# Modular vacuum glass lifter

## Who needs it and why
Hire firms rent lifters to glaziers who place flat glass from a crane. Each week brings a new crew and different panes. Units are knocked about on trucks, left in the rain and rarely greased.

## What it must lift
- 800 kg, glass 20 mm thick, picked up as much as 50 mm off centre.
- 400 kg on panes down to 1.2 × 1.0 m, and on strips 0.5 m wide.
- Proof load: twice the rating, upright and flat, with no lasting bend.

## Size and mass
- Full-capacity grip within 1.9 × 1.5 m.
- At most 300 mm deep, measured from an upright pane.
- Lifter at most 110 kg, so that a 1 t hoist can carry it loaded.
- Changed between capacities without tools, in parts of 10 kg at most.

## Handling
- One operator tilts and turns the pane by hand.
- Tilt from upright to flat, locked in steps of 20° or less.
- Endless rotation, locked square and with strips level or upright.
- Releases need under 100 N and survive a 200 N pull when jammed.

## Safety
- EN 13155.
- Grip of twice the load at the lowest permitted vacuum.
- No single leak, cut hose or electrical fault drops the pane.
- After a power failure, hold and warn for five minutes.

## Power and surroundings
- 12 V on board, 80 W at most, 50 lifts per charge.
- Outdoor use in rain and dust.
- Hangs from a 2 t crane hook.

## Business
- 200 a year.
- Build cost €4,500; tooling €40,000 in total.

## Design

## What 800 kg does to the lifter

The pane weighs 800 × 9.81 = 7.85 kN. With a 97 kg lifter, the hook carries 8.8 kN. Three cases size the parts:

- **Upright:** friction alone holds the pane, and its weight hangs on the glass side of the tilt joint.
- **Flat:** every arm of the frame is a cantilever.
- **Off centre:** 7.85 kN × 50 mm puts 390 N·m on the rotation lock.

## Enough grip when half of it is lost

A 400 mm pad seals on about 390 mm. At −0.74 bar, where the warning comes, it pulls 0.119 m² × 74 kPa = 8.8 kN. With an assumed friction of 0.5, that is 4.4 kN against sliding.

I use eight pads on two separate circuits. Each circuit has two opposite inner pads and two opposite outer ones, so losing a circuit doesn't leave the grip on one side. Four pads hold 17.6 kN upright, 2.2 times the load; all eight hold 4.5 times. At 27° of tilt, the worst angle, four hold only 2.0 times.

## Layouts weighed

| Question | Option | At the brief's limits | Verdict |
|---|---|---|---|
| Pad pattern | Upright cross | 1.98 m both ways | Too wide |
| | X at 45° | 1.52 × 1.52 m | Too high |
| | X at 36° | 1.68 × 1.33 m | Chosen |
| Small panes | Fixed frame, outer pads shut off | Still 1.68 m wide | Too wide |
| | Plug-in outer arms | 1.00 × 0.89 m with them off | Chosen |
| Tilt joint | Ahead of a closed housing | Pin 185 mm from glass, 323 mm deep | Too deep |
| | Inside an opening in the housing | Pin 102 mm from glass, 240 mm deep | Chosen |
| Vacuum | One circuit | One cut hose drops the pane | Fails |
| | Two circuits | 2.2 times the load on one | Chosen |

At 36° the inner pads stand 38 mm apart; below about 32° they would touch.

## Spokes that plug together

Pads sit at radii of 373 and 792 mm, each carrying 981 N. The sockets are 60 × 60 × 4 mm tube. Their weakest section is at the drain holes, where 981 × (0.227 + 0.646) = 856 N·m gives about 75 MPa. The outer arms carry less and have 2.5 mm walls, which saves mass.

A 50 mm spigot enters each socket by 159 mm, with 1 mm a side for seam, tolerance and zinc. One ball lock pin holds the inner pad and the outer arm together. Taking off an arm therefore frees the inner pad, which must be pinned again.

At the centre, the index disc and an 8 mm flange lie 56 mm apart, middle to middle. They take each spoke's 888 N·m as a 16 kN couple. Four pads in line load the flange worst, at an estimated 216 MPa, still to be tested. Twice the load makes that about 430 MPa, too much for S355, so the flange is cut from S500MC, with a yield of 500.

## A tilt lock close to the glass

The pane's middle is 112 mm from the tilt pin, so the lock holds 7.85 × 112 = 880 N·m. At 65 mm radius that is 13.5 kN, shared by two toothed sector plates. Six notches, 18° apart, cover upright to flat.

The lock bar is 13 mm thick. Each side takes 6.8 kN over the 12 mm between plate centres, which gives 378 MPa. That rules out S355, so the bar is hardened 42CrMo4, with a yield of 900. At twice the load a 12 mm bar would see 960 MPa; this one sees 756. The spindle ends flush with its nut, since 1 mm more would strike the bar at 72°. The sectors are 450 HB wear steel, because the bar strikes the same notch edges on every lift.

A U-shaped lever lifts the bar when the red cord is pulled.

## Turning without twisting a hose

Pump, tanks, battery and valves sit in the housing and turn with the pads. No rotary union or slip ring is needed.

The frame's hub runs on a 40 mm spindle in two PTFE-lined bushes, which need no grease. With the pane upright, the bush nearer the glass takes 20.6 kN, or 37 MPa over 40 × 14 mm.

A 15.7 mm plunger locks the rotation at 100 mm radius, where 390 N·m becomes 3.9 kN, or 20 MPa in shear. Twelve holes lock the frame square and stand either diagonal level or upright. The blue cord draws the plunger through a rocker at 2.5 to 1.

## The lifting arm

The arm is two sizes of stock tube, 70 × 50 in 80 × 60 mm, with 140 mm overlaps. The line from hook to load passes about 165 mm from the arm at the lower joint: 8.8 kN × 165 mm = 1.45 kN·m, or about 105 MPa in the spigot. The eye links rise toward the glass at 42° from level, which brings the hook's line nearer the pane.

## Vacuum and power

Each circuit runs from pads through self-sealing rim couplings to a manifold, filter, latching valve, 0.94 litre tank, check valve and its own pump head. The valves keep their state without power. Releasing takes two buttons in series, or both relays of the radio receiver.

The pump draws 5.5 A, two valve coils 0.8 A and the rest under 0.2 A, so 12 V × 6.5 A = 78 W. The 10 Ah battery sits behind a hatch.

Hoses cross the spokes under bridges, with 20 mm of height above the ring flange. Leads to the covers have loops, so a cover can be lifted before it is unplugged.

## Spending the tooling money on the pads

At 200 lifters a year there are 1,600 pads but only 800 sockets or outer arms. The tooling limit therefore goes to the pads, and nearly everything else is cut from stock.

| Pieces | Material | Process and what it asks |
|---|---|---|
| Spokes, arm tubes | S355 | Sawn, drilled, galvanized; needs drain holes |
| Index disc, cheeks, links, lugs, finger | S355 | Laser cut; flat shapes |
| Ring flange | S500MC | Laser cut; flat shape |
| Release lever | S355 | Laser cut and bent |
| Sector plates | 450 HB wear steel | Laser cut |
| Yoke block | S355 | Milled |
| Spindle, pins, lock bar, plunger | 42CrMo4 | Turned |
| Hub | C45 | Turned |
| Pad plates | A356 | Gravity die cast; draft, even walls |
| Pad rubbers | EPDM | Compression moulded on the plate |
| Housing, covers, tray | 5052-H32 | Laser cut, bent or rolled |
| Tanks; manifolds | 6063-T6 tube, 5052 caps; 6061-T6 | Welded; milled |
| Handrail; link caps | Stainless 304 | Rolled tube; turned |
| Cord pins, spring posts | Stainless 303 | Turned |
| Sling roller | Acetal | Turned |
| Box gasket | Foam | Laser cut |

Pump, valves, gauges, transmitters, couplings, lock pins, bushes and battery are bought.

## Building and servicing it

1. Weld and coat the frame, then fit the hub.
2. Add the housing wall, the equipped back plate, the battery and the covers.
3. Bring the yoke and arm foot in from the front and the spindle from the glass side. Tighten and pin its castle nut.
4. Plug on the upper arm, then the outer arms and pads.

A filter is reached by removing one side cover with five screws.

## Check against the brief

| Target | Verdict |
|---|---|
| 800 kg; 400 kg on small panes | Calculated stresses are below yield; to be tested |
| Twice the load, no lasting bend | Below yield by simple sums: the lock bar sees 2 × 378 = 756 MPa against 900, and the flange about 2 × 216 = 430 against 500 with four pads in line. A strip held 50 mm off centre along that line adds about 9%, which makes 470 before any loss of strength at the seams: the flange must be worked out with both, and made thicker if it falls short. To be tested |
| Grip within 1.9 × 1.5 m | Met: 1.68 × 1.33 m |
| Panes of 1.2 × 1.0 m; 0.5 m strips | Met: 1.00 × 0.89 m; 400 mm |
| Depth 300 mm | 240 mm, and about 285 mm while the tilt lever is drawn; to be checked again with the worm gears |
| Mass 110 kg | The pieces are estimated at 97 kg, which leaves 13 kg and the weight of the rail for worm gears and handles. To be weighed |
| Parts of 10 kg, no tools | Met: arm with pad about 6 kg |
| Tilt steps of 20° | Met: 18° |
| Endless rotation and its locks | Met: twelve positions |
| One operator | Missed in free air: tilting against 880 N·m needs about 2 kN at the rail, and turning a full load 50 mm off centre about 0.9 kN. The pane must stand on its rack or be held in balance. Both axes need a self-locking worm gear, so that no freed lock lets the pane swing, with a crank rod and cords that reach the edge of a flat pane: 800 kg is 16 m² of glass, and at the stock width of 3.21 m its edge lies 1.6 m from the arm. Ratios, room, depth and mass are to be worked out |
| Release pull; 200 N when jammed | About 60 N estimated for the tilt; the rotation's pull, and the stress that 200 N puts in lever and rocker, have to be worked out; both to be tested |
| Twice the grip | 4.5 times upright at friction 0.5; to be tested on wet glass |
| Single faults | Two circuits and latching valves; to be tested |
| Five minutes without power | Tanks, check valves and a 1.5 F capacitor; to be tested. At 20 mA the sounder alone takes 4 V off the capacitor in that time, and it needs 3 V to sound, so the capacitor's voltage and the controller's draw must be worked out first |
| 12 V, 80 W | Met with one pair of valve coils on: 78 W. All four would make it 87 W, so the controller never drives them together |
| 50 lifts per charge | Four pads and a tank hold about 8 litres, which a 20 l/min pump head draws down to −0.82 bar in about 8/20 × ln(0.85/0.03) = 1.3 min. 50 × 1.3 min × 5.5 A = 6.0 Ah, nearly all that a 10 Ah lead-acid battery gives at this current; pump-down time and charge to be tested, and a larger battery and tray fitted if they fall short |
| Rain and dust | To be tested, as are knocks on the truck; covers have no gaskets, so the housing drains and the board has a sealed box |
| 2 t hook | Met: at most 800 + 110 = 910 kg, through a 1 t sling |
| EN 13155 | To be tested. A warning at −0.6 bar would leave one circuit only 1.8 times the load upright, so it comes at −0.74: at 27° of tilt, where the pane both slides and pulls off, twice the load asks 2 × 7.85 × (cos 27° / 0.5 + sin 27°) = 35.1 kN of the pads, and four pull 4 × 0.119 × 74 = 35.2 kN. The pump restarts at −0.77 and stops at −0.82, and is specified to reach −0.85 on its 5.5 A. No margin is left for a pane 50 mm off centre, which loads the pads unevenly: they must grow by what that asks, still to be worked out. Friction on wet glass must be measured, and if it is below 0.5 the pads must grow further |
| €4,500 and €40,000 | Not costed; stock tube, laser-cut plate and moulds for the pads alone serve it, but pieces and moulds must be priced before release |

Two faults stay open. A full-load upright pane hangs up to 6° off plumb, since the eye is 100 mm from its middle plane. To hang plumb it must tilt 6° past upright, where the housing would strike the arm; the arm must stand further forward, and how far the 300 mm allow is to be worked out with the worm gears. The handrail passes 4 mm behind the arm, which is a pinch point. Once both axes have cranks, the rail must go, and two handles on the arm serve to steer an upright pane; a flat one is steered with hand suction cups at its edge.

The model that follows doesn't have the worm gears, cranks, longer cords, handles, larger pads and the arm's place further forward yet, and they hold up its release. Until they are in, and tested along with lock bar, flange and vacuum levels, no lifter should go out on hire.

design.py (build123d, millimetres) builds the pieces and their assembly, and ends with product, the parts list, where each made piece names the folder of its shop programs. Its other words: bodies: what moves as one, the first standing still; joins: how the copies of a body hold; joints: a tree, each at 0 in the pose drawn; after: joints that move first; holds_by: the pair that keeps a setting, or hand, or load; stops: copies that meet at the end of a range; loops: pins that close a linkage; followers: pushed along until they touch; springs: their two ends; cables: drawn only; order: each copy with the way it comes from, and how far; show: about six seconds of the product at work; stands: false if it is held, hung or bolted down; mounted: what a wall, door or bench holds; slack: loose by nature, but captive; along: threaded on before the wire is fixed; carries: the load of its use; yearly: how many are made in a year; spec: the ratings, loads, sizes and flows of such a product; drives: what moves each axis; tools: tool points with their payload. Part 1 of 4:

FILE: design.py
"""Modular vacuum glass lifter: 800 kg, eight pads, two vacuum circuits, tilt and rotation by hand."""

from math import asin, atan2, cos, degrees, hypot, radians, sin, sqrt, tan

from build123d import *


# Depths (_H) run from the glass toward the operator, heights (_Z) and radii (_R) from the rotation axis.
AXIS_HEIGHT = 840  # above the pane's lower edge
SPOKES = (36, 144, 216, 324)
G18, G18_PITCH = 9.73, 0.907  # ISO 228 G1/8
G14, G14_PITCH = 13.16, 1.337  # ISO 228 G1/4
CLEAR = {3: 3.4, 4: 4.5, 5: 5.5, 6: 6.6, 8: 9}  # ISO 273 medium
CLINCH_HOLE = {3: 4.2, 4: 5.4, 5: 6.4}
CSK_M6, PANEL_HOLE = 13.5, 6.4  # ISO 10642 head; room round an M5 screw for the scatter of the weldments
PIN_D, PIN_HOLE, PIN_PLAY = 16, 16.5, 1  # push-button locking pins

# Pads
PAD_D, PAD_FLAT_R, PAD_TOP_H, LIP_H, LIP_W = 400, 178, 28, 3, 5
LIP_PRESS, BUFFER_PRESS = 2.5, 2  # the free lip stands proud of the ribs, the free buffer is longer than its room
PAD_R = (373, 792)
PLATE_H, PLATE_CENTRE_R = 30, 98
PLATE_R, PLATE_T, PLATE_MIDDLE_T, PLATE_DROP = 170, 4, 8, 5
PAD_SKIN_H, PAD_RIBS, RIB_W, RIB_GAPS, RIB_GAP, RUNNERS = 18, (36, 108, 156), 7, 6, 10, (30, 150, 210, 330)
PAD_BOSS_D, PAD_BOSS_H, PAD_THREAD = 17, 7, 17.5
PORT_T, PORT_BOSS_H, PORT_DEPTH, PORT_BORE = -79, 13, 11, 6
HOLDER_L, HOLDER_W, HOLDER_T, HOLDER_H, HOLDER_HOLES = 75, 125, 5, 50, (50, 100)
LUG_GAP, LUG_FOOT, LUG_TOP, LUG_RISE, LUG_TAB = 62, 54, 30, 21, 24
SPACER_D, BUFFER_D, ELBOW_RISE, ELBOW_REACH = 14, 24, 11, 24

# Frame and extensions
TUBE, TUBE_H, SOCKET_WALL, EXT_WALL = 60, 95, 4, 2.5  # EN 10219 hollow sections
SOCKET_END_R, EXT_START_R, EXT_END_R = 447, 448, 865
SPIGOT, SPIGOT_WALL, SPIGOT_START_R, SPIGOT_END_R, COLLAR_T = 50, 3, 288, 460, 8  # 1 mm a side in the socket, for its seam, its tolerance and the zinc
EXT_VENT_R, EXT_VENT_D = (470, 520), 6  # let the zinc out behind the collar
GUIDE_R, GUIDE_WIRE, GUIDE_SPAN, GUIDE_RISE, GUIDE_BEND = (527, 615), 6, 40, 21, 9
BACK_H, FRONT_H = TUBE_H - TUBE / 2, 158
RING_R, RING_T, FLANGE_R, FLANGE_T = 130, 6, 160, 8  # flange and index disc take the sockets' moments as a couple
DISC_H, DISC_T, DISC_R = 69, 8, RING_R - RING_T - 0.1
INDEX_R, INDEX_D = 100, 17
INDEX_ANGLES = [quarter + a for quarter in (0, 90, 180, 270) for a in (0, 36, 54)]
HUB_BOLT_R, DRAIN_D = 70, 7
HUB_D, HUB_PILOT, HUB_BORE, HUB_REAR_H, HUB_FLANGE_D, HUB_FLANGE_T, HUB_ROOT = 70, 62, 44, 33, 160, 8, 4
BACK_SCREW_R, RIVET_NUT_D, VENT_R, VENT_T, VENT_D = (170, 270), 7, 146, 15, 10
BRIDGE_W, BRIDGE_T, BRIDGE_END_R = 32, 5, 322
SEAM_SCREW_R, SEAM_SCREW_T = (158, 303), 8
RAIL_R, RAIL_D, RAIL_WALL, RAIL_H = 434, 25, 1.5, 158.2
POST_R, POST_D, POST_L, POST_CHAMFER = 407, 45, 25, 5
RAIL_BOSS_D, RAIL_BOSS_L, POST_RECESS_D, POST_RECESS_L = 20, 14, 34, 15

# Housing
WALL_R, WALL_T, SHEET, SEAM = 340, 3, 2, 0.6
WALL_NOTCH = TUBE + 2
WEEP_R, WEEP_D, WEEPS = 332, 10, 12  # one is lowest however the lifter is turned
COVER_R, OPENING_R = 336.5, 127
STAY_R, STAY_ANGLES = 326, (0, 90, 180, 244, 294)
STAY_W, STAY_LEG = 20, 19
COUPLING_H, COUPLING_SKEW, COUPLING_THREAD, COUPLING_OUT, COUPLING_IN = 139, 7.2, 14, 46, 26
GAUGE_AT, GAUGE_D, GAUGE_FLANGE, GAUGE_SCREW_R, GAUGE_DEPTH = (251, 91), 63, 85, 37.5, 24  # EN 837 size 63, with a G1/4 B back connection
LAMP_AT, CONTROL_AT, BUTTON_D, BUTTON_DEPTH, SOUNDER_D = (257, -124), (139, -215), 19, 38, 28
HATCH_W, HATCH_TOP, HATCH_CORNER, HATCH_GAP, TAB_D, TAB_R = 214, -160, 8, 1, 30, 335
HINGE_Z, HINGE_SET, HINGE_LUG_T, HINGE_LUG_W, HINGE_GAP, HINGE_HOLE = -178, 6, 3, 20, 0.45, 4.3

# Inside the housing
BATTERY, BATTERY_Z, TERMINAL_X, TERMINAL_H = (151, 111, 65), -250, 55, 48  # 12 V 10 Ah block
TRAY_W, TRAY_END_Z, TRAY_SCREW_X, JACK_AT, JACK_HOLE = 155, -326, 35, (-316, 145), 8.2  # the socket lies below the battery's way out
FUSE_AT, FUSE, FUSE_SCREWS = (-196, 118), (40, 36, 12), [(13, 9), (13, -9)]  # on the tray's right wall, under the hatch
STRAP_W, STRAP_FOOT, STRAP_SCREW, STRAP_GAP = 30, 16, 68, 2  # the strap seats on the tray, and holds the battery through a foam pad in the gap
TANK_X, TANK_Z, TANK, TANK_WALL, TANK_L, CAP_T, CAP_SCREW_X, CAP_PORT_X = 252, -11, (120, 60), 4, 162, 8, 35, 38  # 0.94 litre
TANK_BOSS_D, TANK_BOSS_NECK, TANK_BOSS_RISE, TANK_BOSS_SINK, CHECK_Z = 24, 20, 4, 8, 22
MANIFOLD_X, MANIFOLD, GALLERY_D, GALLERY_H, MANIFOLD_SCREW_Z = 177, (25, 160, 36), 8.8, 19, 55
PORT_Z = {"far down": -63, "near down": -46, "filter": -23, "sensor": 3, "gauge": 26, "near up": 45, "far up": 63}
PORT_THREAD, PLUG_THREAD, PLUG_L, FITTING_L, FILTER_L, SENSOR_L, VALVE_LINE_H = 11.5, 11, 8, 14, 46, 38, 140  # ISO 1179 ports, DIN 906 plugs
PUMP_Z, PUMP_FEET, MOUNT_L, PUMP_HEAD_X, PUMP_PORT = 245, (130, 76), 10, 65, (108, 62)
RADIO_AT, RADIO, RADIO_SCREW_X = (-148, -240), (76, 44, 24), 26
BOARD_AT, BOARD, BOARD_HOLES = (140, -226), (110, 76, 1.6), (100, 66)
BOX, BOX_WALL, BOX_BOSS, BOX_BOSS_D = (116, 82, 21.5), 2, 12, 9  # the board's box
STANDOFF_L, STANDOFF_HEX, STANDOFF_STUD, STANDOFF_THREAD = 10, 5.5, 6, 7  # M3; they clamp the board and set the squeeze of the lid's gasket
GASKET_T, GASKET_GRIP, SOCKET_PLAY, LEAD_SLOT, FUSE_SLOT = 3, 0.3, 0.5, (14, 8), (14, 6)  # the gasket grips the sockets, which have play in the lid
PLUGS = {name: (10 * k - 40, 29, poles) for k, (name, poles) in enumerate((
    ("radio", 4), ("left tank", 3), ("left valve", 4), ("left button", 4), ("left pads", 3), ("right pads", 3), ("right button", 4), ("right valve", 4), ("right tank", 3)))}
PLUGS |= {"charger": (22, -30, 2), "sounder": (34, -30, 2)}  # sealed sockets on the board, and their poles
TALL_PARTS, PUMP_FUSE_AT, PUMP_FUSE = {"C1": (-25, -12, 8), "C5": (42, -7, 19), "J13": (9, -33, 9)}, (-33, -10), (11, 3)  # places and sizes on the board
WIRE_D, POWER_CABLE_D = 3, 6  # one core of 1.5 mm2, and two
LEADS, LEAD_PITCH, LEAD_HOLE = {"battery": (-42, -18, 270), "main switch": (-42, -2, 90), "pump": (-25, -32, 0)}, 6, 2.1  # pairs of wires soldered into the board, and their angles

# Yoke, spindle and index plunger
PIVOT_H, PIVOT_Z, PIVOT_D = 102, 30, 20
YOKE_W, YOKE_REAR_H, YOKE_FRONT_H, YOKE_BODY_Z, YOKE_FOOT_Z = 56, 80, 121, (-38, 48), -107
YOKE_NECK_H, YOKE_TOP_Z, YOKE_CORNER = 100, 118, 14
JOURNAL_D, JOURNAL_END_H, SEAT_D, SEAT_END_H, SEAT_FILLET, SPINDLE_HEAD_D, SPINDLE_HEAD_T, SPINDLE_PLAY = 40, 89, 32, 111, 3, 60, 8, 0.2
BUSH_L, BUSH_FLANGE_D, BUSH_FLANGE_T, BUSH_BEND = 14, 53, 2, 2  # ISO 3547 flanged bush 40 x 44 x 16; its seat is chamfered for the flange's bend
SPINDLE_THREAD, SPINDLE_END_H, COTTER_H, COTTER_D, COTTER_ANGLE = 20, 146, 142, 4, 90  # M20 for a DIN 935 castle nut; its split pin drops in from above, between the sector plates
SPANNER_HOLE, SPANNER_DEPTH, SPANNER_PITCH = 8.2, 7.5, 28  # a face spanner with 8 mm pins holds the spindle's head while the nut is tightened
SECTOR_T, SECTOR_R, LOCK_R, LOCK_ANGLE, NOTCH_STEP, NOTCHES, NOTCH_W = 10, 71.5, 65, 34, 18, 6, 13.5
SLEEVE_D, SLEEVE_BORE, SLEEVE_FLOOR_H, SLEEVE_SLOT_W, SLEEVE_GATE, STOP_PIN_D, STOP_PIN_H = 26, 16, 167, 6.5, 24, 6, 116
PLUNGER_D, PLUNGER_END_H, PLUNGER_SEAT_H, PLUNGER_BORE, PLUNGER_TRAVEL, PLUNGER_NOSE = 15.7, 152, 127, 10.5, 9, 1.5
ROD_D, ROD_H, ROD_Z, ROD_X, ROD_BUSH_D, ROD_PIN_D = 12, 91, 57, (-76, 38), 14, 3  # the rocker's shaft, bright bar h9, in ISO 3547 bushes 12 x 14 x 10
FINGER_T, FINGER_HUB_R, FINGER_BORE, FINGER_TIP, FINGER_TIP_D, FINGER_HOLE, FINGER_SLOT, FINGER_SLOT_W = 6, 9.5, 12.1, (88, 103), 7.8, 10, (44, 102), 6.5
HANDLE_T, HANDLE_W, HANDLE_EYE = 5, 20, (207, 100)
CORD_H, CORD_PIN_L, CORD_PIN_D, CORD_HEX, CORD_HOLE_AT = 211, 54, 9, 13, 47

# Lifting arm
ARM_H, ARM, ARM_INNER, ARM_WALL = 205, (80, 60), (70, 50), 4  # EN 10219 hollow sections; the inner size telescopes in the outer, with 1 mm a side
FOOT_Z, MIDDLE_Z, MIDDLE_TOP_Z = 41, 427, 770
ARM_OVERLAP = 140  # the length of spigot or head inside each outer tube
ARM_SPIGOT_Z, HEAD_Z = (MIDDLE_Z - ARM_OVERLAP, MIDDLE_Z + ARM_OVERLAP), (MIDDLE_TOP_Z - ARM_OVERLAP, 940)
FOOT_PIN_Z, BOLT_Z, HEAD_PIN_Z, HEAD_STOP_D, HEAD_SCREW_D, FOOT_CAP_T = 375, 472, 719, 6, 8, 3
HEAD_SCREW_HOLE = 12  # in the head tube, which hangs on its pin and stays clear of the screw
LINK_Z, LINK_L, LINK_ANGLE, LINK_W, LINK_T, LINK_GAP, LINK_PIN_D, LINK_LOCK = 852, 155, 42, 42, 8, 72, 20, 67
LINK_HOLE, LINK_CAP_D, LINK_CAP_T, ROLLER_D, ROLLER_RIM_D = 20.5, 34, 6, 30, 36
STOP_ROD_D, STOP_ROD_L, FRONT_ROD_Z, HEAD_LUG_T = 10, 88, 918, 6
CHEEK_T, CHEEK_BOSS_R, TILT_BUSH_D, TILT_FLANGE_D, TILT_FLANGE_T, TILT_BUSH_BEND = 10, 20, 23, 30, 1.5, 1.5  # ISO 3547 flanged bush 20 x 23 x 11.5
BAR_D, BAR_TRAVEL, BAR_SLOT_W, SPRING_X, SPRING_D, SPRING_POST, HOOK_D = 13, 14, 13.7, 64, 11, (34, -3), 5
LEVER_T, LEVER_GAP, LEVER_BEND, LEVER_PIVOT, LEVER_WEB, LEVER_CORD, HOLD_HOLE = 3, 102, 6, (109, 24), (80, 212), 163, 12.3
LEVER_SWING, LEVER_PUSH, RETURN_POST, RETURN_D = 14.5, 24, (87, 116), 9  # it pushes the bar 24 degrees off its slot; its own spring lies inside it

# Load and rigging
PANE, SLING_W, SLING_EYE_W, SLING_T, HOOK_Z, HOOK_SECTION = (1990, 1700, 20), 46, 24, 3, 1490, 22


def polar(r, angle):
    return r * cos(radians(angle)), r * sin(radians(angle))


# Worked out; cheeks, sectors and lever are drawn about the tilt pin, x toward the operator and y up
COVER_H = FRONT_H + SHEET
TANK_TOP_H, MANIFOLD_TOP_H, BOARD_H, TANK_END = BACK_H + TANK[1], BACK_H + MANIFOLD[2], BACK_H + BOX_BOSS, TANK_L / 2 + CAP_T
LID_H = BOARD_H + BOARD[2] + STANDOFF_L
ARM_REAR_H, STOP_H = ARM_H - ARM[1] / 2, PIVOT_H + FOOT_Z - PIVOT_Z
CHEEK_X, LEVER_X = ARM[0] / 2 + CHEEK_T, LEVER_GAP / 2 + LEVER_T
LEVER_FRONT = ARM_H + ARM[1] / 2 + LEVER_T - PIVOT_H
BAR_IN, BAR_OUT = polar(LOCK_R, LOCK_ANGLE), polar(LOCK_R + BAR_TRAVEL, LOCK_ANGLE)
ROD_AT, FINGER_REACH = (ROD_H - PIVOT_H, ROD_Z - PIVOT_Z), (FINGER_TIP[0] - ROD_H, FINGER_TIP[1] - ROD_Z)
ROCKER_SWING = degrees(asin((FINGER_REACH[0] + PLUNGER_TRAVEL) / hypot(*FINGER_REACH)) - atan2(*FINGER_REACH))
SPRING_SPAN = hypot(BAR_IN[0] - SPRING_POST[0], BAR_IN[1] - SPRING_POST[1])
SPRING_ANGLE = degrees(atan2(BAR_IN[1] - SPRING_POST[1], BAR_IN[0] - SPRING_POST[0]))
SPINDLE_REAR_H = HUB_REAR_H - BUSH_FLANGE_T - SPINDLE_PLAY / 2
HUB_FRONT_H = YOKE_REAR_H - BUSH_FLANGE_T - SPINDLE_PLAY / 2
STAY_BACK_R = sqrt((WALL_R - WALL_T) ** 2 - (STAY_W / 2) ** 2)
COUPLING_ANGLES = [a + side * COUPLING_SKEW for a in SPOKES for side in (1, -1)]
REAR_ROD = (LINK_LOCK, -(LINK_W + STOP_ROD_D) / 2 - 0.5)  # along and across the links
EYE = (ARM_H - polar(LINK_L, LINK_ANGLE)[0], LINK_Z + polar(LINK_L, LINK_ANGLE)[1])
UP = (Align.CENTER, Align.CENTER, Align.MIN)
DOWN = (Align.CENTER, Align.CENTER, Align.MAX)


def turn_2d(point, angle):
    c, s = polar(1, angle)
    return point[0] * c - point[1] * s, point[0] * s + point[1] * c


def grid(pitch, at=(0, 0)):
    return [(at[0] + i * pitch[0] / 2, at[1] + j * pitch[1] / 2) for i in (-1, 1) for j in (-1, 1)]


SEAM_SCREWS = [turn_2d((r, side * SEAM_SCREW_T), a) for a in SPOKES for r in SEAM_SCREW_R for side in (1, -1)]
STAY_SCREWS = [polar(STAY_R, a) for a in STAY_ANGLES]
FRAME_SCREWS = [polar(r, a) for a in SPOKES for r in BACK_SCREW_R]
TANK_SCREWS = [p for side in (1, -1) for p in grid((2 * CAP_SCREW_X, TANK_L + CAP_T), (side * TANK_X, TANK_Z))]
MANIFOLD_SCREWS = [(side * MANIFOLD_X, end * MANIFOLD_SCREW_Z) for side in (1, -1) for end in (1, -1)]
RADIO_SCREWS = [(RADIO_AT[0] + side * RADIO_SCREW_X, RADIO_AT[1]) for side in (1, -1)]
PUMP_SCREWS = grid(PUMP_FEET, (0, PUMP_Z))
TRAY_SCREWS = grid((2 * TRAY_SCREW_X, 2 * STRAP_SCREW), (0, BATTERY_Z))
STRAP_SCREWS = [(0, BATTERY_Z + end * STRAP_SCREW) for end in (1, -1)]
UNIT_SCREWS, BOX_SCREWS = TANK_SCREWS + MANIFOLD_SCREWS + RADIO_SCREWS, grid(BOARD_HOLES, BOARD_AT)
VENTS = [turn_2d((VENT_R, side * VENT_T), a) for a in SPOKES for side in (1, -1)]
GAUGE_SCREWS = [polar(GAUGE_SCREW_R, a) for a in (90, 210, 330)]
HUB_SCREWS = [polar(HUB_BOLT_R, a) for a in (0, 90, 180, 270)]
DRAINS = [polar(HUB_BOLT_R, a) for a in (45, 135, 225, 315)]
SPANNER_HOLES = [(side * SPANNER_PITCH / 2, 0) for side in (1, -1)]  # in line with the split pin


# ---- Sketches that several pieces use

def half_section(*corners):
    """Half of a round piece, by its (radius, height) corners."""
    with BuildSketch(Plane.XZ) as section:
        Polygon(*corners, align=None)
    return section.sketch


def outline(*corners, plane=Plane.XY):
    """A polygon, anticlockwise; a corner's third number is its radius."""
    with BuildSketch(plane) as shape:
        Polygon(*[c[:2] for c in corners], align=None)
        for x, y, radius in (c for c in corners if len(c) == 3):
            fillet(shape.vertices().sort_by_distance((x, y, 0))[0], radius)
    return shape.sketch


def hollow_section(w, h, wall, plane=Plane.XY):
    with BuildSketch(plane) as section:
        RectangleRounded(w, h, wall + 1)
        RectangleRounded(w - 2 * wall, h - 2 * wall, 1, mode=Mode.SUBTRACT)
    return section.sketch


def hexagon(across_flats, z=0):
    with BuildSketch(Plane.XY.offset(z)) as shape:
        RegularPolygon(across_flats / 2, 6, major_radius=False)
    return shape.sketch


def circles(d, places, plane=Plane.XY):
    with BuildSketch(plane) as shape:
        with Locations(*places):
            Circle(d / 2)
    return shape.sketch


def bent_strip(path, t, radius, plane=Plane.XY):
    """The edge of a strip that is bent square at each corner of its middle line."""
    with BuildSketch(plane) as edge:
        with BuildLine():
            FilletPolyline(*path, radius=radius + t / 2)
            offset(amount=t / 2, side=Side.LEFT, closed=True)
        make_face()
        with BuildLine():
            FilletPolyline(*path, radius=radius + t / 2)
            offset(amount=t / 2, side=Side.RIGHT, closed=True)
        make_face()
    return edge.sketch


def cover_sector(start, end):
    """The face between two spokes, with the holes of its screws."""
    with BuildSketch() as sector:
        Circle(COVER_R)
        Circle(OPENING_R, mode=Mode.SUBTRACT)
        Polygon((0, 0), polar(2 * COVER_R, start), polar(2 * COVER_R, (start + end) / 2), polar(2 * COVER_R, end), align=None, mode=Mode.INTERSECT)
        for a in (start, end):
            Rectangle(2 * WALL_R, SEAM, rotation=a, mode=Mode.SUBTRACT)
        with Locations(*SEAM_SCREWS, *STAY_SCREWS):
            Circle(PANEL_HOLE / 2, mode=Mode.SUBTRACT)
    return sector.sketch


# ---- Pads

def plate_section():
    top, under = PLATE_H - PLATE_DROP, PLATE_H - PLATE_DROP - PLATE_T
    return [(0, PLATE_H), (0, PLATE_H - PLATE_MIDDLE_T), (PLATE_CENTRE_R - 7, PLATE_H - PLATE_T, 1.5), (PLATE_CENTRE_R - 4, under), (PLATE_R, under), (PLATE_R - 0.3, top), (PLATE_CENTRE_R + 0.5, top, 1.5), (PLATE_CENTRE_R, PLATE_H)]


def make_pad_casting():
    with BuildPart() as casting:
        revolve(outline(*plate_section(), plane=Plane.XZ), Axis.Z)
        for places, foot in ((grid(HOLDER_HOLES), PAD_BOSS_H), ([(0, PORT_T)], PORT_BOSS_H)):
            with Locations(*[(x, y, foot) for x, y in places]):
                Cone(PAD_BOSS_D / 2 - 0.8, PAD_BOSS_D / 2, PLATE_H - PLATE_T - foot, align=UP)
            fillet(casting.edges(Select.NEW), 1.5)
    return casting.part


def make_pad_plate():
    with BuildPart() as plate:
        add(make_pad_casting())
        with Locations(*[(x, y, PLATE_H) for x, y in grid(HOLDER_HOLES)]):
            Hole(8 / 2, PAD_THREAD)
        with Locations((0, PORT_T, PLATE_H)):
            CounterBoreHole(PORT_BORE / 2, G18 / 2, PORT_DEPTH)
    return plate.part


def make_pad_rubber():
    lip_r, root_r = PAD_D / 2, PLATE_R + 2
    with BuildPart() as rubber:
        revolve(half_section((PLATE_CENTRE_R, PAD_TOP_H), (PLATE_CENTRE_R, PAD_SKIN_H), (root_r, PAD_SKIN_H), (lip_r - LIP_W, -LIP_PRESS), (lip_r, -LIP_PRESS), (lip_r, LIP_H), (PAD_FLAT_R, PAD_TOP_H)), Axis.Z)
        for r in PAD_RIBS:  # they bear on the glass under vacuum, which spans 65 mm at most between them
            revolve(half_section((r - RIB_W / 2, 0), (r + RIB_W / 2, 0), (r + RIB_W / 2 + 1, PAD_TOP_H - 2), (r - RIB_W / 2 - 1, PAD_TOP_H - 2)), Axis.Z)
        with BuildSketch(Plane.XY.offset(PAD_SKIN_H)):  # runners join the inner rib to the rest
            for a in RUNNERS:
                with Locations(polar((PAD_RIBS[0] + PAD_RIBS[1]) / 2, a)):
                    Rectangle(PAD_RIBS[1] - PAD_RIBS[0], RIB_W, rotation=a)
        extrude(amount=PAD_TOP_H - 1 - PAD_SKIN_H)
        revolve(outline(*plate_section(), plane=Plane.XZ), Axis.Z, mode=Mode.SUBTRACT)
        for r in PAD_RIBS:
            with PolarLocations(r, RIB_GAPS):
                Box(2 * RIB_W, RIB_GAP, PAD_SKIN_H, align=UP, mode=Mode.SUBTRACT)
    return rubber.part


def make_holder_base():
    with BuildPart() as base:
        with BuildSketch():
            RectangleRounded(HOLDER_L, HOLDER_W, 8)
            with GridLocations(*HOLDER_HOLES, 2, 2):
                Circle(SPACER_D / 2 + 0.2, mode=Mode.SUBTRACT)
            with GridLocations(0, LUG_GAP + HOLDER_T, 1, 2):
                Rectangle(LUG_TAB + 0.4, HOLDER_T + 0.4, mode=Mode.SUBTRACT)
            Circle(20, mode=Mode.SUBTRACT)  # saves weight
        extrude(amount=HOLDER_T)
    return base.part


def make_holder_lug():
    foot = HOLDER_H + HOLDER_T - TUBE_H
    with BuildPart() as lug:
        extrude(outline((-LUG_TAB / 2, foot - HOLDER_T + 1), (LUG_TAB / 2, foot - HOLDER_T + 1), (LUG_TAB / 2, foot), (LUG_FOOT / 2, foot), (LUG_FOOT / 2, 0, 10), (LUG_TOP / 2, LUG_RISE, 6),
                        (-LUG_TOP / 2, LUG_RISE, 6), (-LUG_FOOT / 2, 0, 10), (-LUG_FOOT / 2, foot), (-LUG_TAB / 2, foot)), HOLDER_T)
        Hole(PIN_HOLE / 2)
    return lug.part


# ---- Extensions and frame; spoke tubes lie along x, with the pad's pin at the origin

def make_extension_tube():
    with BuildPart() as tube:
        extrude(hollow_section(TUBE, TUBE, EXT_WALL, Plane.YZ.offset(EXT_START_R + COLLAR_T - PAD_R[1])), EXT_END_R - EXT_START_R - COLLAR_T)
        extrude(circles(PIN_HOLE, [(0, 0)], Plane.XZ), TUBE, both=True, mode=Mode.SUBTRACT)
        extrude(circles(EXT_VENT_D, [(r - PAD_R[1], 0) for r in EXT_VENT_R], Plane.XZ), TUBE, both=True, mode=Mode.SUBTRACT)
    return tube.part


def make_extension_collar():  # welded round the spigot, then to the tube's end and ground flush
    with BuildPart() as collar:
        with BuildSketch():
            RectangleRounded(TUBE, TUBE, EXT_WALL + 1)
            RectangleRounded(SPIGOT + 0.2, SPIGOT + 0.2, SPIGOT_WALL + 1, mode=Mode.SUBTRACT)
        extrude(amount=COLLAR_T)
    return collar.part


def make_extension_spigot():
    with BuildPart() as spigot:
        extrude(hollow_section(SPIGOT, SPIGOT, SPIGOT_WALL, Plane.YZ.offset(SPIGOT_START_R - PAD_R[0])), SPIGOT_END_R - SPIGOT_START_R)
        extrude(circles(PIN_HOLE, [(0, 0)], Plane.XZ), TUBE, both=True, mode=Mode.SUBTRACT)
    return spigot.part


def make_hose_guide():
    with BuildPart() as guide:
        with BuildLine(Plane.XZ) as path:
            FilletPolyline((-GUIDE_SPAN / 2, 0), (-GUIDE_SPAN / 2, GUIDE_RISE), (GUIDE_SPAN / 2, GUIDE_RISE), (GUIDE_SPAN / 2, 0), radius=GUIDE_BEND)
        sweep(circles(GUIDE_WIRE, [(-GUIDE_SPAN / 2, 0)]), path.line)
    return guide.part


SOCKET_START_R = sqrt(RING_R**2 - (TUBE / 2) ** 2) - 0.5


def make_socket():
    with BuildPart() as socket:
        extrude(hollow_section(TUBE, TUBE, SOCKET_WALL, Plane.YZ.offset(SOCKET_START_R - PAD_R[0])), SOCKET_END_R - SOCKET_START_R)
        extrude(circles(2 * RING_R, [(-PAD_R[0], 0)]), TUBE, both=True, mode=Mode.SUBTRACT)
        extrude(circles(PIN_HOLE, [(0, 0)], Plane.XZ), TUBE, both=True, mode=Mode.SUBTRACT)
        extrude(circles(VENT_D, [(VENT_R - PAD_R[0], side * VENT_T) for side in (1, -1)]), -TUBE, mode=Mode.SUBTRACT)  # they let zinc and rain out behind the housing
        extrude(circles(RIVET_NUT_D, [(r - PAD_R[0], 0) for r in BACK_SCREW_R]), -TUBE, mode=Mode.SUBTRACT)
    return socket.part


def make_centre_ring():
    with BuildPart() as ring:
        Cylinder(RING_R, FRONT_H - BACK_H, align=UP)
        Hole(RING_R - RING_T)
    return ring.part


def make_ring_flange():  # it lies on the sockets' fronts and carries their pull round the ring
    with BuildPart() as flange:
        Cylinder(FLANGE_R, FLANGE_T, align=UP)
        Hole(RING_R + 0.1)
    return flange.part


def make_index_disc():
    with BuildPart() as disc:
        with BuildSketch():
            Circle(DISC_R)
            Circle(HUB_PILOT / 2 + 0.2, mode=Mode.SUBTRACT)
            with Locations(*[polar(INDEX_R, a) for a in INDEX_ANGLES]):
                Circle(INDEX_D / 2, mode=Mode.SUBTRACT)
            with Locations(*DRAINS):
                Circle(DRAIN_D / 2, mode=Mode.SUBTRACT)
        extrude(amount=DISC_T)
        with Locations(*[(x, y, DISC_T) for x, y in HUB_SCREWS]):
            CounterSinkHole(CLEAR[6] / 2, CSK_M6 / 2, counter_sink_angle=90)
    return disc.part


def make_hub():  # its flange's face is z = 0
    rear, front = HUB_REAR_H - DISC_H, HUB_FRONT_H - DISC_H
    with BuildPart() as hub:
        revolve(half_section((HUB_BORE / 2, rear), (HUB_D / 2, rear), (HUB_D / 2, -HUB_FLANGE_T - HUB_ROOT), (HUB_D / 2 + HUB_ROOT, -HUB_FLANGE_T), (HUB_FLANGE_D / 2, -HUB_FLANGE_T), (HUB_FLANGE_D / 2, 0),
                             (HUB_PILOT / 2, 0), (HUB_PILOT / 2, front), (HUB_BORE / 2, front)), Axis.Z)
        for size, k in ((BUSH_BEND, 0), (0.5, -1)):
            ends = hub.edges().filter_by(GeomType.CIRCLE).group_by(Axis.Z)
            chamfer([ends[end].sort_by(SortBy.RADIUS)[k] for end in (0, -1)], size)
        with Locations(*HUB_SCREWS):
            Hole(6 / 2)
        with Locations(*DRAINS):
            Hole(DRAIN_D / 2)
    return hub.part


BRIDGE_RISE = FRONT_H - TUBE_H - TUBE / 2


def make_cover_bridge():  # carries the covers' seam and lets the hoses pass under it
    middle, leg = BRIDGE_RISE - BRIDGE_T / 2, BRIDGE_END_R - BRIDGE_T / 2
    with BuildPart() as bridge:
        extrude(bent_strip([(RING_R, middle), (leg, middle), (leg, 0)], BRIDGE_T, BRIDGE_T, Plane.XZ), BRIDGE_W / 2, both=True)
        with Locations(*[(r, side * SEAM_SCREW_T) for r in SEAM_SCREW_R for side in (1, -1)]):
            Hole(5 / 2)
    return bridge.part


def make_rail_boss():
    with BuildPart() as boss:
        Cylinder(RAIL_BOSS_D / 2, RAIL_BOSS_L, align=UP)
        chamfer(boss.edges().sort_by(Axis.Z)[-1], 1)
        Hole(8 / 2)
    return boss.part


def make_rail_post():
    with BuildPart() as post:
        Cylinder(POST_D / 2, POST_L, align=UP)
        chamfer(post.edges().sort_by(Axis.Z)[-1], POST_CHAMFER)
        Cylinder(POST_RECESS_D / 2, POST_RECESS_L, align=UP, mode=Mode.SUBTRACT)
        Hole(CLEAR[8] / 2)
    return post.part


def make_handrail():
    with BuildPart() as rail:
        with BuildSketch(Plane.XZ):
            with Locations((RAIL_R, 0)):
                Circle(RAIL_D / 2)
                Circle(RAIL_D / 2 - RAIL_WALL, mode=Mode.SUBTRACT)
        revolve(axis=Axis.Z)
    return rail.part


# ---- Housing

NOTCH_HALF_ANGLE = degrees(WALL_NOTCH / 2 / (WALL_R - WALL_T))


def make_outer_wall():
    with BuildPart() as wall:
        Cylinder(WALL_R, FRONT_H - BACK_H, align=UP)
        Hole(WALL_R - WALL_T)
        for a in SPOKES:
            extrude(outline((0, 0), polar(2 * WALL_R, a - NOTCH_HALF_ANGLE), polar(2 * WALL_R, a + NOTCH_HALF_ANGLE)), TUBE + 1, mode=Mode.SUBTRACT)
        for a in COUPLING_ANGLES:
            extrude(circles(COUPLING_THREAD + 0.5, [(0, COUPLING_H - BACK_H)], Plane.YZ.rotated((0, 0, a))), 2 * WALL_R, mode=Mode.SUBTRACT)
    return wall.part


def make_wall_stay():  # its back is x = 0
    low, high = SHEET / 2, FRONT_H - BACK_H - SHEET / 2
    with BuildPart() as stay:
        extrude(bent_strip([(-STAY_LEG, low), (-SHEET / 2, low), (-SHEET / 2, high), (-STAY_LEG, high)], SHEET, SHEET, Plane.XZ), STAY_W / 2, both=True)
        with Locations((STAY_R - STAY_BACK_R, 0)):
            Hole(CLINCH_HOLE[5] / 2)
    return stay.part


def make_back_plate():
    with BuildPart() as plate:
        with BuildSketch():
            Circle(WALL_R)
            Circle(RING_R - RING_T + 1, mode=Mode.SUBTRACT)
            for d, places in ((PANEL_HOLE, FRAME_SCREWS + STAY_SCREWS), (CLEAR[3], BOX_SCREWS), (CLEAR[4], UNIT_SCREWS + PUMP_SCREWS + TRAY_SCREWS), (CLEAR[8], STRAP_SCREWS), (VENT_D + 2, VENTS)):
                with Locations(*places):
                    Circle(d / 2, mode=Mode.SUBTRACT)
            with PolarLocations(WEEP_R, WEEPS, 180 / WEEPS):
                Circle(WEEP_D / 2, mode=Mode.SUBTRACT)
        extrude(amount=SHEET)
    return plate.part


def make_top_cover():
    with BuildPart() as cover:
        extrude(cover_sector(SPOKES[0], SPOKES[1]), SHEET)
    return cover.part


def make_side_cover():
    with BuildPart() as cover:
        extrude(cover_sector(-SPOKES[0], SPOKES[0]), SHEET)
        with Locations(GAUGE_AT):
            Hole(GAUGE_D / 2 + 0.5)
            with Locations(*GAUGE_SCREWS):
                Hole(CLEAR[3] / 2)
        with Locations(LAMP_AT):
            Hole(BUTTON_D / 2 + 0.15)
    return cover.part


def make_bottom_cover():
    half = HATCH_W / 2 + HATCH_GAP / 2
    with BuildPart() as cover:
        extrude(cover_sector(SPOKES[2], SPOKES[3]), SHEET)
        extrude(outline((-half, -WALL_R), (half, -WALL_R), (half, HATCH_TOP + HATCH_GAP / 2, HATCH_CORNER + HATCH_GAP), (-half, HATCH_TOP + HATCH_GAP / 2, HATCH_CORNER + HATCH_GAP)), SHEET, mode=Mode.SUBTRACT)
        with Locations(CONTROL_AT):
            Hole(SOUNDER_D / 2 + 0.15)
        with Locations((-CONTROL_AT[0], CONTROL_AT[1])):
            Hole(BUTTON_D / 2 + 0.15)
    return cover.part


def make_hatch():
    half = HATCH_W / 2 - HATCH_GAP / 2
    with BuildPart() as hatch:
        with BuildSketch():
            add(outline((-half, -WALL_R), (half, -WALL_R), (half, HATCH_TOP - HATCH_GAP / 2, HATCH_CORNER), (-half, HATCH_TOP - HATCH_GAP / 2, HATCH_CORNER)))
            Circle(COVER_R, mode=Mode.INTERSECT)
            with Locations((0, -TAB_R)):
                Circle(TAB_D / 2)
        extrude(amount=SHEET)
    return hatch.part


def make_hatch_lug():
    with BuildPart() as lug:
        extrude(outline((-HINGE_LUG_W / 2, HINGE_SET), (-HINGE_LUG_W / 2, -7, 6), (HINGE_LUG_W / 2, -7, 6), (HINGE_LUG_W / 2, HINGE_SET)), HINGE_LUG_T)
        Hole(HINGE_HOLE / 2)
    return lug.part


TRAY_X, TRAY_RISE, TRAY_TOP_Z, TRAY_CORNER = TRAY_W / 2 + SHEET, FRONT_H - BACK_H, HINGE_Z + HINGE_SET, 8
FUSE_HOLES = [(FUSE_AT[0] + z, FUSE_AT[1] + h - BACK_H) for z, h in FUSE_SCREWS]


def make_battery_tray():  # its walls carry the hatch and stop it open and shut
    x = TRAY_X - SHEET / 2
    with BuildPart() as tray:
        extrude(bent_strip([(-x, TRAY_RISE), (-x, SHEET / 2), (x, SHEET / 2), (x, TRAY_RISE)], SHEET, SHEET, Plane.XZ.offset(-TRAY_TOP_Z)), TRAY_TOP_Z - TRAY_END_Z, dir=(0, -1, 0))
        fillet(tray.edges().filter_by(Axis.X).group_by(Axis.Z)[-1], TRAY_CORNER)
        with Locations(*TRAY_SCREWS, *STRAP_SCREWS):
            Hole(CLINCH_HOLE[4] / 2)
        extrude(circles(HINGE_HOLE, [(HINGE_Z, TRAY_RISE - HINGE_SET)], Plane.YZ), TRAY_W, both=True, mode=Mode.SUBTRACT)
        extrude(circles(JACK_HOLE, [(JACK_AT[0], JACK_AT[1] - BACK_H)], Plane.YZ), TRAY_W, mode=Mode.SUBTRACT)
        extrude(circles(CLEAR[4], FUSE_HOLES, Plane.YZ), TRAY_W, mode=Mode.SUBTRACT)
    return tray.part


STRAP_HALF, STRAP_RISE = BATTERY[1] / 2 + 0.3 + SHEET / 2, BATTERY[2] + STRAP_GAP + SHEET / 2


def make_battery_strap():
    foot, low = STRAP_HALF + SHEET / 2 + STRAP_FOOT, SHEET / 2
    with BuildPart() as strap:
        extrude(bent_strip([(-foot, low), (-STRAP_HALF, low), (-STRAP_HALF, STRAP_RISE), (STRAP_HALF, STRAP_RISE), (STRAP_HALF, low), (foot, low)], SHEET, SHEET, Plane.YZ), STRAP_W / 2, both=True)
        with Locations((0, STRAP_SCREW), (0, -STRAP_SCREW)):
            Hole(CLEAR[4] / 2)
    return strap.part


def make_tank_tube():  # the wall is sized for the T6 alloy as welding softens it: 36 MPa at the caps' seams under full vacuum, of 65 (EN 1999-1-1)
    with BuildPart() as tube:
        extrude(hollow_section(*TANK, TANK_WALL, Plane.XZ), TANK_L / 2, both=True)
        extrude(circles(TANK_BOSS_NECK, [(0, z - TANK_Z) for z in (PORT_Z["filter"], CHECK_Z)]), TANK[1], mode=Mode.SUBTRACT)
    return tube.part


CAP_THREAD = 11


def make_tank_cap():  # its port takes the tank's sensor at one end, and a drain plug at the other
    with BuildPart() as cap:
        with BuildSketch():
            RectangleRounded(*TANK, TANK_WALL + 1)
        extrude(amount=CAP_T)
        with Locations((CAP_PORT_X, 0)):
            Hole(G18 / 2)
        extrude(circles(4, [(side * CAP_SCREW_X, CAP_T / 2) for side in (1, -1)], Plane.XZ.offset(TANK[1] / 2)), -CAP_THREAD, mode=Mode.SUBTRACT)
    return cap.part


def make_tank_boss():  # of the caps' alloy, which is made to be welded
    neck = TANK_BOSS_NECK / 2 - 0.1
    with BuildPart() as boss:
        revolve(half_section((G14 / 2, -TANK_BOSS_SINK), (neck - 0.5, -TANK_BOSS_SINK), (neck, 0.5 - TANK_BOSS_SINK), (neck, 0), (TANK_BOSS_D / 2, 0), (TANK_BOSS_D / 2, TANK_BOSS_RISE), (G14 / 2, TANK_BOSS_RISE)), Axis.Z)
    return boss.part


def make_manifold():  # one gallery joins seven ports
    with BuildPart() as block:
        Box(*MANIFOLD, align=UP)
        extrude(circles(GALLERY_D, [(0, GALLERY_H)], Plane.XZ), MANIFOLD[1], both=True, mode=Mode.SUBTRACT)
        for end in (1, -1):
            extrude(circles(G18, [(0, GALLERY_H)], Plane.XZ.offset(end * MANIFOLD[1] / 2)), -end * PLUG_THREAD, mode=Mode.SUBTRACT)
        with Locations(*[(0, z, MANIFOLD[2]) for z in PORT_Z.values()]):
            Cylinder(G18 / 2, PORT_THREAD, align=DOWN, mode=Mode.SUBTRACT)
            Cylinder(PORT_BORE / 2, MANIFOLD[2] - GALLERY_H, align=DOWN, mode=Mode.SUBTRACT)
        with Locations((0, MANIFOLD_SCREW_Z), (0, -MANIFOLD_SCREW_Z)):
            Cylinder(4 / 2, CAP_THREAD, align=UP, mode=Mode.SUBTRACT)
    return block.part


def make_control_board():  # conformally coated once its sockets and leads are on
    with BuildPart() as board:
        with BuildSketch():
            Rectangle(*BOARD[:2])
            with GridLocations(*BOARD_HOLES, 2, 2):
                Circle(3.2 / 2, mode=Mode.SUBTRACT)
            for x, y, angle in LEADS.values():
                with Locations((x, y)), PolarLocations(LEAD_PITCH / 2, 2, angle):
                    Circle(LEAD_HOLE / 2, mode=Mode.SUBTRACT)
        extrude(amount=BOARD[2])
    return board.part


SOCKET_L, PLUG_W = 22, 8.4


def socket_length(poles):
    return 2 * poles + 3


def make_box_lid():  # one window for each row of sockets; the leads' push-on ends pass its slots, and the pump's fuse stands up through the narrow one
    with BuildPart() as lid:
        with BuildSketch():
            RectangleRounded(*BOX[:2], 1)
            with GridLocations(*BOARD_HOLES, 2, 2):
                Circle(CLEAR[3] / 2, mode=Mode.SUBTRACT)
            for row in sorted({y for _, y, _ in PLUGS.values()}):
                xs, poles = zip(*[(x, n) for x, y, n in PLUGS.values() if y == row])
                with Locations(((min(xs) + max(xs)) / 2, row)):
                    RectangleRounded(max(xs) - min(xs) + PLUG_W + 2 * SOCKET_PLAY, socket_length(max(poles)) + 2 * SOCKET_PLAY, 1, mode=Mode.SUBTRACT)
            for x, y, angle in LEADS.values():
                with Locations((x, y)):
                    SlotOverall(*LEAD_SLOT, rotation=angle, mode=Mode.SUBTRACT)
            with Locations(PUMP_FUSE_AT):
                SlotOverall(*FUSE_SLOT, rotation=90, mode=Mode.SUBTRACT)
        extrude(amount=SHEET)
    return lid.part


def make_box_gasket():  # closed-cell EPDM at its free thickness; squeezed by 30%, it seals on the box's rim, and holds the leads clear of the lid's edges as a grommet
    with BuildPart() as gasket:
        with BuildSketch():
            RectangleRounded(*BOX[:2], 1)
            with GridLocations(*BOARD_HOLES, 2, 2):
                Circle(STANDOFF_HEX / 2 + 0.5, mode=Mode.SUBTRACT)
            for x, y, poles in PLUGS.values():
                with Locations((x, y)):
                    RectangleRounded(PLUG_W - 2 * GASKET_GRIP, socket_length(poles) - 2 * GASKET_GRIP, 0.5, mode=Mode.SUBTRACT)
            for x, y, d in TALL_PARTS.values():
                with Locations((x, y)):
                    Circle(d / 2, mode=Mode.SUBTRACT)
            with Locations(LEADS["battery"][:2]), PolarLocations(LEAD_PITCH / 2, 2, LEADS["battery"][2]):
                Circle(WIRE_D / 2, mode=Mode.SUBTRACT)
            with Locations(LEADS["main switch"][:2], LEADS["pump"][:2]):
                Circle(POWER_CABLE_D / 2, mode=Mode.SUBTRACT)
            with Locations(PUMP_FUSE_AT):
                SlotOverall(*PUMP_FUSE, rotation=90, mode=Mode.SUBTRACT)
        extrude(amount=GASKET_T)
    return gasket.part


# ---- Yoke; its block is drawn about the rotation axis, z toward the operator

def make_yoke_block():
    body, neck, foot = YOKE_FRONT_H - YOKE_REAR_H, YOKE_NECK_H - YOKE_REAR_H, STOP_H - YOKE_REAR_H
    pivot = (PIVOT_Z, PIVOT_H - YOKE_REAR_H)
    with BuildPart() as block:
        extrude(outline((YOKE_FOOT_Z, 0), (YOKE_TOP_Z, 0), (YOKE_TOP_Z, neck), (YOKE_BODY_Z[1], neck), (YOKE_BODY_Z[1], body), (YOKE_BODY_Z[0], body), (YOKE_BODY_Z[0], foot), (YOKE_FOOT_Z, foot), plane=Plane.YZ), YOKE_W / 2, both=True)
        chamfer(block.edges().filter_by(Axis.Z).group_by(Axis.Y)[-1], YOKE_CORNER)  # clears the centre ring
        Cylinder(JOURNAL_D / 2, JOURNAL_END_H + SEAT_FILLET - YOKE_REAR_H, align=UP, mode=Mode.SUBTRACT)
        Cylinder(SEAT_D / 2, SEAT_END_H - YOKE_REAR_H, align=UP, mode=Mode.SUBTRACT)
        Hole(SPINDLE_THREAD / 2 + 0.5)
        with Locations((0, INDEX_R)):
            Hole(SLEEVE_D / 2 + 0.1)
        extrude(circles(PIVOT_D, [pivot], Plane.YZ), YOKE_W, both=True, mode=Mode.SUBTRACT)
        extrude(circles(ROD_D + 0.5, [(ROD_Z, ROD_H - YOKE_REAR_H)], Plane.YZ), YOKE_W, both=True, mode=Mode.SUBTRACT)
        with BuildSketch():  # room for the rocker's finger
            with Locations((0, (FINGER_SLOT[0] + INDEX_R) / 2)):
                SlotOverall(INDEX_R - FINGER_SLOT[0], FINGER_SLOT_W, rotation=90)
        extrude(amount=FINGER_SLOT[1] - YOKE_REAR_H, mode=Mode.SUBTRACT)
        with Locations((0, PIVOT_Z, body)):
            Hole(8 / 2, YOKE_FRONT_H - PIVOT_H)
    return block.part


def make_sector_plate():
    rear, stop, foot = YOKE_REAR_H - PIVOT_H, STOP_H - PIVOT_H, YOKE_FOOT_Z - PIVOT_Z
    crest = polar(SECTOR_R, LOCK_ANGLE + NOTCH_STEP - 3)
    with BuildPart() as plate:
        with BuildSketch():
            Circle(SECTOR_R)
            add(outline((rear, -SECTOR_R), (SECTOR_R, -SECTOR_R), (SECTOR_R, crest[1]), crest, (rear, 38, 8)), mode=Mode.INTERSECT)
            Polygon((rear, foot), (stop, foot), (stop, 0), (rear, 0), align=None)
            for k in range(NOTCHES):
                a = LOCK_ANGLE - k * NOTCH_STEP
                with Locations(polar(LOCK_R - NOTCH_W / 2 + 15, a)):
                    SlotOverall(30, NOTCH_W, rotation=a, mode=Mode.SUBTRACT)
            Circle(PIVOT_D / 2, mode=Mode.SUBTRACT)
            with Locations(ROD_AT):
                Circle(ROD_BUSH_D / 2, mode=Mode.SUBTRACT)
        extrude(amount=SECTOR_T)
    return plate.part


def make_plunger_sleeve():  # its shut end is the arm's stop when the pane is upright
    with BuildPart() as sleeve:
        Cylinder(SLEEVE_D / 2, ARM_REAR_H - YOKE_REAR_H, align=UP)
        chamfer(sleeve.edges().filter_by(GeomType.CIRCLE), 1)
        Cylinder(SLEEVE_BORE / 2, SLEEVE_FLOOR_H - YOKE_REAR_H, align=UP, mode=Mode.SUBTRACT)
        with BuildSketch(Plane.YZ):
            with Locations((0, STOP_PIN_H + PLUNGER_TRAVEL / 2 - YOKE_REAR_H)):
                SlotOverall(STOP_PIN_D + PLUNGER_TRAVEL, SLEEVE_SLOT_W, rotation=90)
        extrude(amount=SLEEVE_D, both=True, mode=Mode.SUBTRACT)
        with BuildSketch(Plane.XZ):
            SlotOverall(2 * SLEEVE_GATE, FINGER_SLOT_W, rotation=90)
        extrude(amount=SLEEVE_D, mode=Mode.SUBTRACT)
    return sleeve.part


def make_index_plunger():
    r, length, seat = PLUNGER_D / 2, PLUNGER_END_H - DISC_H, PLUNGER_SEAT_H - DISC_H
    with BuildPart() as plunger:
        revolve(half_section((0, 0), (r - PLUNGER_NOSE, 0), (r, PLUNGER_NOSE), (r, length - 0.5), (r - 0.5, length), (PLUNGER_BORE / 2, length), (PLUNGER_BORE / 2, seat), (0, seat)), Axis.Z)
        extrude(circles(STOP_PIN_D, [(0, STOP_PIN_H - DISC_H)], Plane.YZ), PLUNGER_D, both=True, mode=Mode.SUBTRACT)
        extrude(circles(FINGER_HOLE, [(0, FINGER_TIP[0] - DISC_H)], Plane.XZ), PLUNGER_D, both=True, mode=Mode.SUBTRACT)
    return plunger.part

# Handle, rod and finger make a rocker, which draws the plunger on its axis; the plates are drawn about the rod, x toward the operator

def make_plunger_rod():
    with BuildPart() as rod:
        extrude(circles(ROD_D, [(0, 0)], Plane.XY.offset(-ROD_X[1])), ROD_X[1] - ROD_X[0])
        chamfer(rod.edges().filter_by(GeomType.CIRCLE), 0.5)
        extrude(circles(ROD_PIN_D, [(0, 0)], Plane.YZ), ROD_D, both=True, mode=Mode.SUBTRACT)
    return rod.part


def make_plunger_finger():  # its round tip lies in the plunger's cross hole
    x, y = FINGER_REACH
    with BuildPart() as finger:
        with BuildSketch():
            Circle(FINGER_HUB_R)
            Polygon((-7, 0), (7, 0), (x + 3.6, y - 12), (x + 2.4, y), (x - 2.4, y), (x - 1.6, y - 12), align=None)
            with Locations(FINGER_REACH):
                Circle(FINGER_TIP_D / 2)
            Circle(FINGER_BORE / 2, mode=Mode.SUBTRACT)
        extrude(amount=FINGER_T)
        extrude(circles(ROD_PIN_D, [(0, FINGER_T / 2)], Plane.YZ), ROD_D, both=True, mode=Mode.SUBTRACT)
    return finger.part


CSK_M5 = 11.3  # ISO 10642 head
HANDLE_REACH = (HANDLE_EYE[0] - ROD_H, HANDLE_EYE[1] - ROD_Z)


def make_plunger_handle():  # welded on the rod's end
    with BuildPart() as handle:
        with BuildSketch():
            SlotCenterPoint((HANDLE_REACH[0] / 2, HANDLE_REACH[1] / 2), (0, 0), HANDLE_W)
            Circle(ROD_D / 2 + 0.1, mode=Mode.SUBTRACT)
        extrude(amount=HANDLE_T)
        with Locations(Pos(*HANDLE_REACH) * Rot(180, 0, 0)):
            CounterSinkHole(CLEAR[5] / 2, CSK_M5 / 2, counter_sink_angle=90)
    return handle.part


def spindle_steps():
    """Its corners from the head on; a third number is a fillet. The journal goes on into the yoke, past the greatest moment."""
    journal, seat, end = (h - SPINDLE_REAR_H for h in (JOURNAL_END_H, SEAT_END_H, SPINDLE_END_H))
    head, run, fit, screw = SPINDLE_HEAD_D / 2, JOURNAL_D / 2 - 0.03, SEAT_D / 2 - 0.015, SPINDLE_THREAD / 2
    return [(head - 1, -SPINDLE_HEAD_T), (head, 1 - SPINDLE_HEAD_T), (head, 0), (run, 0, 2), (run, journal - 0.5), (run - 0.5, journal), (fit, journal, SEAT_FILLET), (fit, seat - 1), (fit - 1, seat), (screw, seat), (screw, end - 1.5), (screw - 1.5, end)]


def make_spindle():  # its head's face is z = 0; the castle nut, at 150 N m, clamps its last shoulder on the floor of the yoke's seat
    steps = spindle_steps()
    with BuildPart() as spindle:
        revolve(outline((0, steps[0][1]), *steps, (0, steps[-1][1]), plane=Plane.XZ), Axis.Z)
        extrude(circles(COTTER_D, [(0, COTTER_H - SPINDLE_REAR_H)], Plane.YZ), SPINDLE_THREAD, both=True, mode=Mode.SUBTRACT)
        extrude(circles(SPANNER_HOLE, SPANNER_HOLES, Plane.XY.offset(-SPINDLE_HEAD_T)), SPANNER_DEPTH, mode=Mode.SUBTRACT)
    return spindle.part


TILT_GRIP, TILT_HEAD_D, TILT_HEAD_T, CIRCLIP_GROOVE = 2 * CHEEK_X + 1.5, 28, 3, (19, 1.3)  # groove for DIN 471 20
TILT_PIN_L = TILT_GRIP + 5


def make_tilt_pin():
    r, head, groove, shoulder = PIVOT_D / 2 - 0.02, TILT_HEAD_D / 2, CIRCLIP_GROOVE[0] / 2, TILT_GRIP + CIRCLIP_GROOVE[1]
    with BuildPart() as pin:
        revolve(half_section((0, -TILT_HEAD_T), (head - 0.5, -TILT_HEAD_T), (head, 0.5 - TILT_HEAD_T), (head, 0), (r, 0), (r, TILT_GRIP), (groove, TILT_GRIP), (groove, shoulder), (r, shoulder),
                             (r, TILT_PIN_L - 1), (r - 1, TILT_PIN_L), (0, TILT_PIN_L)), Axis.Z)
    return pin.part


# ---- Lifting arm; its tubes stand on z = 0

def arm_tube(size, start, end, holes, rear=None):
    """Holes go right across; the one given as rear goes through the wall that faces the glass."""
    with BuildPart() as tube:
        extrude(hollow_section(*size, ARM_WALL), end - start)
        for z, d in holes:
            extrude(circles(d, [(0, z - start)], Plane.YZ), size[0], both=True, mode=Mode.SUBTRACT)
        if rear:
            extrude(circles(rear[1], [(0, rear[0] - start)], Plane.XZ), -size[1], mode=Mode.SUBTRACT)
    return tube.part


HEAD_STOP_Z, RETURN_AT = MIDDLE_TOP_Z + HEAD_STOP_D / 2, (ARM_H - PIVOT_H - RETURN_POST[0], PIVOT_Z + RETURN_POST[1] - FOOT_Z)
ARM_TUBES = {"foot": (ARM, FOOT_Z, MIDDLE_Z, [(FOOT_PIN_Z, PIN_HOLE)]),
             "middle": (ARM, MIDDLE_Z, MIDDLE_TOP_Z, [(BOLT_Z, PIN_HOLE), (HEAD_PIN_Z, PIN_HOLE)], (HEAD_PIN_Z, HEAD_SCREW_D)),
             "spigot": (ARM_INNER, *ARM_SPIGOT_Z, [(FOOT_PIN_Z, PIN_HOLE), (BOLT_Z, PIN_HOLE)]),
             "head": (ARM_INNER, *HEAD_Z, [(HEAD_PIN_Z, PIN_HOLE), (HEAD_STOP_Z, HEAD_STOP_D), (LINK_Z, LINK_HOLE), (LINK_Z + LINK_LOCK, PIN_HOLE)], (HEAD_PIN_Z, HEAD_SCREW_HOLE))}


def make_foot_tube():
    with BuildPart() as tube:
        add(arm_tube(*ARM_TUBES["foot"]))
        extrude(circles(5, [RETURN_AT], Plane.YZ), -ARM[0], mode=Mode.SUBTRACT)
    return tube.part


def make_foot_cap():  # its clipped corners let zinc and rain out
    with BuildPart() as cap:
        with BuildSketch() as blank:
            Rectangle(ARM[0] - 2 * ARM_WALL - 0.2, ARM[1] - 2 * ARM_WALL - 0.2)
            chamfer(blank.vertices(), 8)
        extrude(amount=FOOT_CAP_T)
    return cap.part


def make_middle_tube():
    return arm_tube(*ARM_TUBES["middle"])


def make_arm_spigot():
    return arm_tube(*ARM_TUBES["spigot"])


def make_head_tube():
    return arm_tube(*ARM_TUBES["head"])


HEAD_PIN_L = ARM[0] + 2


def make_head_pin():  # solid; a screw, tight in the middle tube's rear wall, passes through it and keeps it in the middle
    with BuildPart() as pin:
        Cylinder(PIN_D / 2, HEAD_PIN_L)
        chamfer(pin.edges().filter_by(GeomType.CIRCLE), 1)
        extrude(circles(CLEAR[HEAD_SCREW_D], [(0, 0)], Plane.XZ), PIN_D, both=True, mode=Mode.SUBTRACT)
    return pin.part


def make_head_lug():  # about the links' pivot, x toward the glass
    edge, lock = ARM_INNER[1] / 2, polar(LINK_LOCK, LINK_ANGLE)
    corner = turn_2d((LINK_LOCK + 17, REAR_ROD[1] - STOP_ROD_D / 2 - 5), LINK_ANGLE)
    top = turn_2d((LINK_LOCK + 17, 17), LINK_ANGLE)
    with BuildPart() as lug:
        extrude(outline((edge, -22), (*corner, 6), (*top, 10), (edge, top[1])), HEAD_LUG_T)
        with Locations(lock):
            Hole(PIN_HOLE / 2)
        with Locations(turn_2d(REAR_ROD, LINK_ANGLE)):
            Hole(STOP_ROD_D / 2 + 0.1)
    return lug.part


def make_stop_rod():
    with BuildPart() as rod:
        Cylinder(STOP_ROD_D / 2, STOP_ROD_L)
        chamfer(rod.edges().filter_by(GeomType.CIRCLE), 0.5)
    return rod.part


def make_eye_link():
    with BuildPart() as link:
        with BuildSketch():
            SlotCenterPoint((LINK_L / 2, 0), (0, 0), LINK_W)
            with Locations((0, 0), (LINK_L, 0)):
                Circle(LINK_HOLE / 2, mode=Mode.SUBTRACT)
            with Locations((LINK_LOCK, 0)):
                Circle(PIN_HOLE / 2, mode=Mode.SUBTRACT)
        extrude(amount=LINK_T)
    return link.part


LINK_PIN_L, LINK_THREAD = LINK_GAP + 2 * LINK_T + 0.4, 13


def make_link_pin():
    with BuildPart() as pin:
        Cylinder(LINK_PIN_D / 2, LINK_PIN_L)
        chamfer(pin.edges().filter_by(GeomType.CIRCLE), 0.5)
        with Locations((0, 0, (LINK_PIN_L - LINK_THREAD) / 2), (0, 0, (LINK_THREAD - LINK_PIN_L) / 2)):
            Cylinder(6 / 2, LINK_THREAD, mode=Mode.SUBTRACT)
    return pin.part


def make_link_cap():
    with BuildPart() as cap:
        Cylinder(LINK_CAP_D / 2, LINK_CAP_T, align=UP)
        chamfer(cap.edges().sort_by(Axis.Z)[-1], 1)
        with Locations((0, 0, LINK_CAP_T)):
            CounterSinkHole(CLEAR[6] / 2, CSK_M6 / 2, counter_sink_angle=90)
    return cap.part


ROLLER_L, ROLLER_FLAT = LINK_GAP - 1, SLING_W + 2


def make_sling_roller():
    bore, end, flat = LINK_HOLE / 2, ROLLER_L / 2, ROLLER_FLAT / 2
    with BuildPart() as roller:
        revolve(half_section((bore, -end), (ROLLER_RIM_D / 2, -end), (ROLLER_RIM_D / 2, 2 - end), (ROLLER_D / 2, -flat), (ROLLER_D / 2, flat), (ROLLER_RIM_D / 2, end - 2), (ROLLER_RIM_D / 2, end), (bore, end)), Axis.Z)
    return roller.part
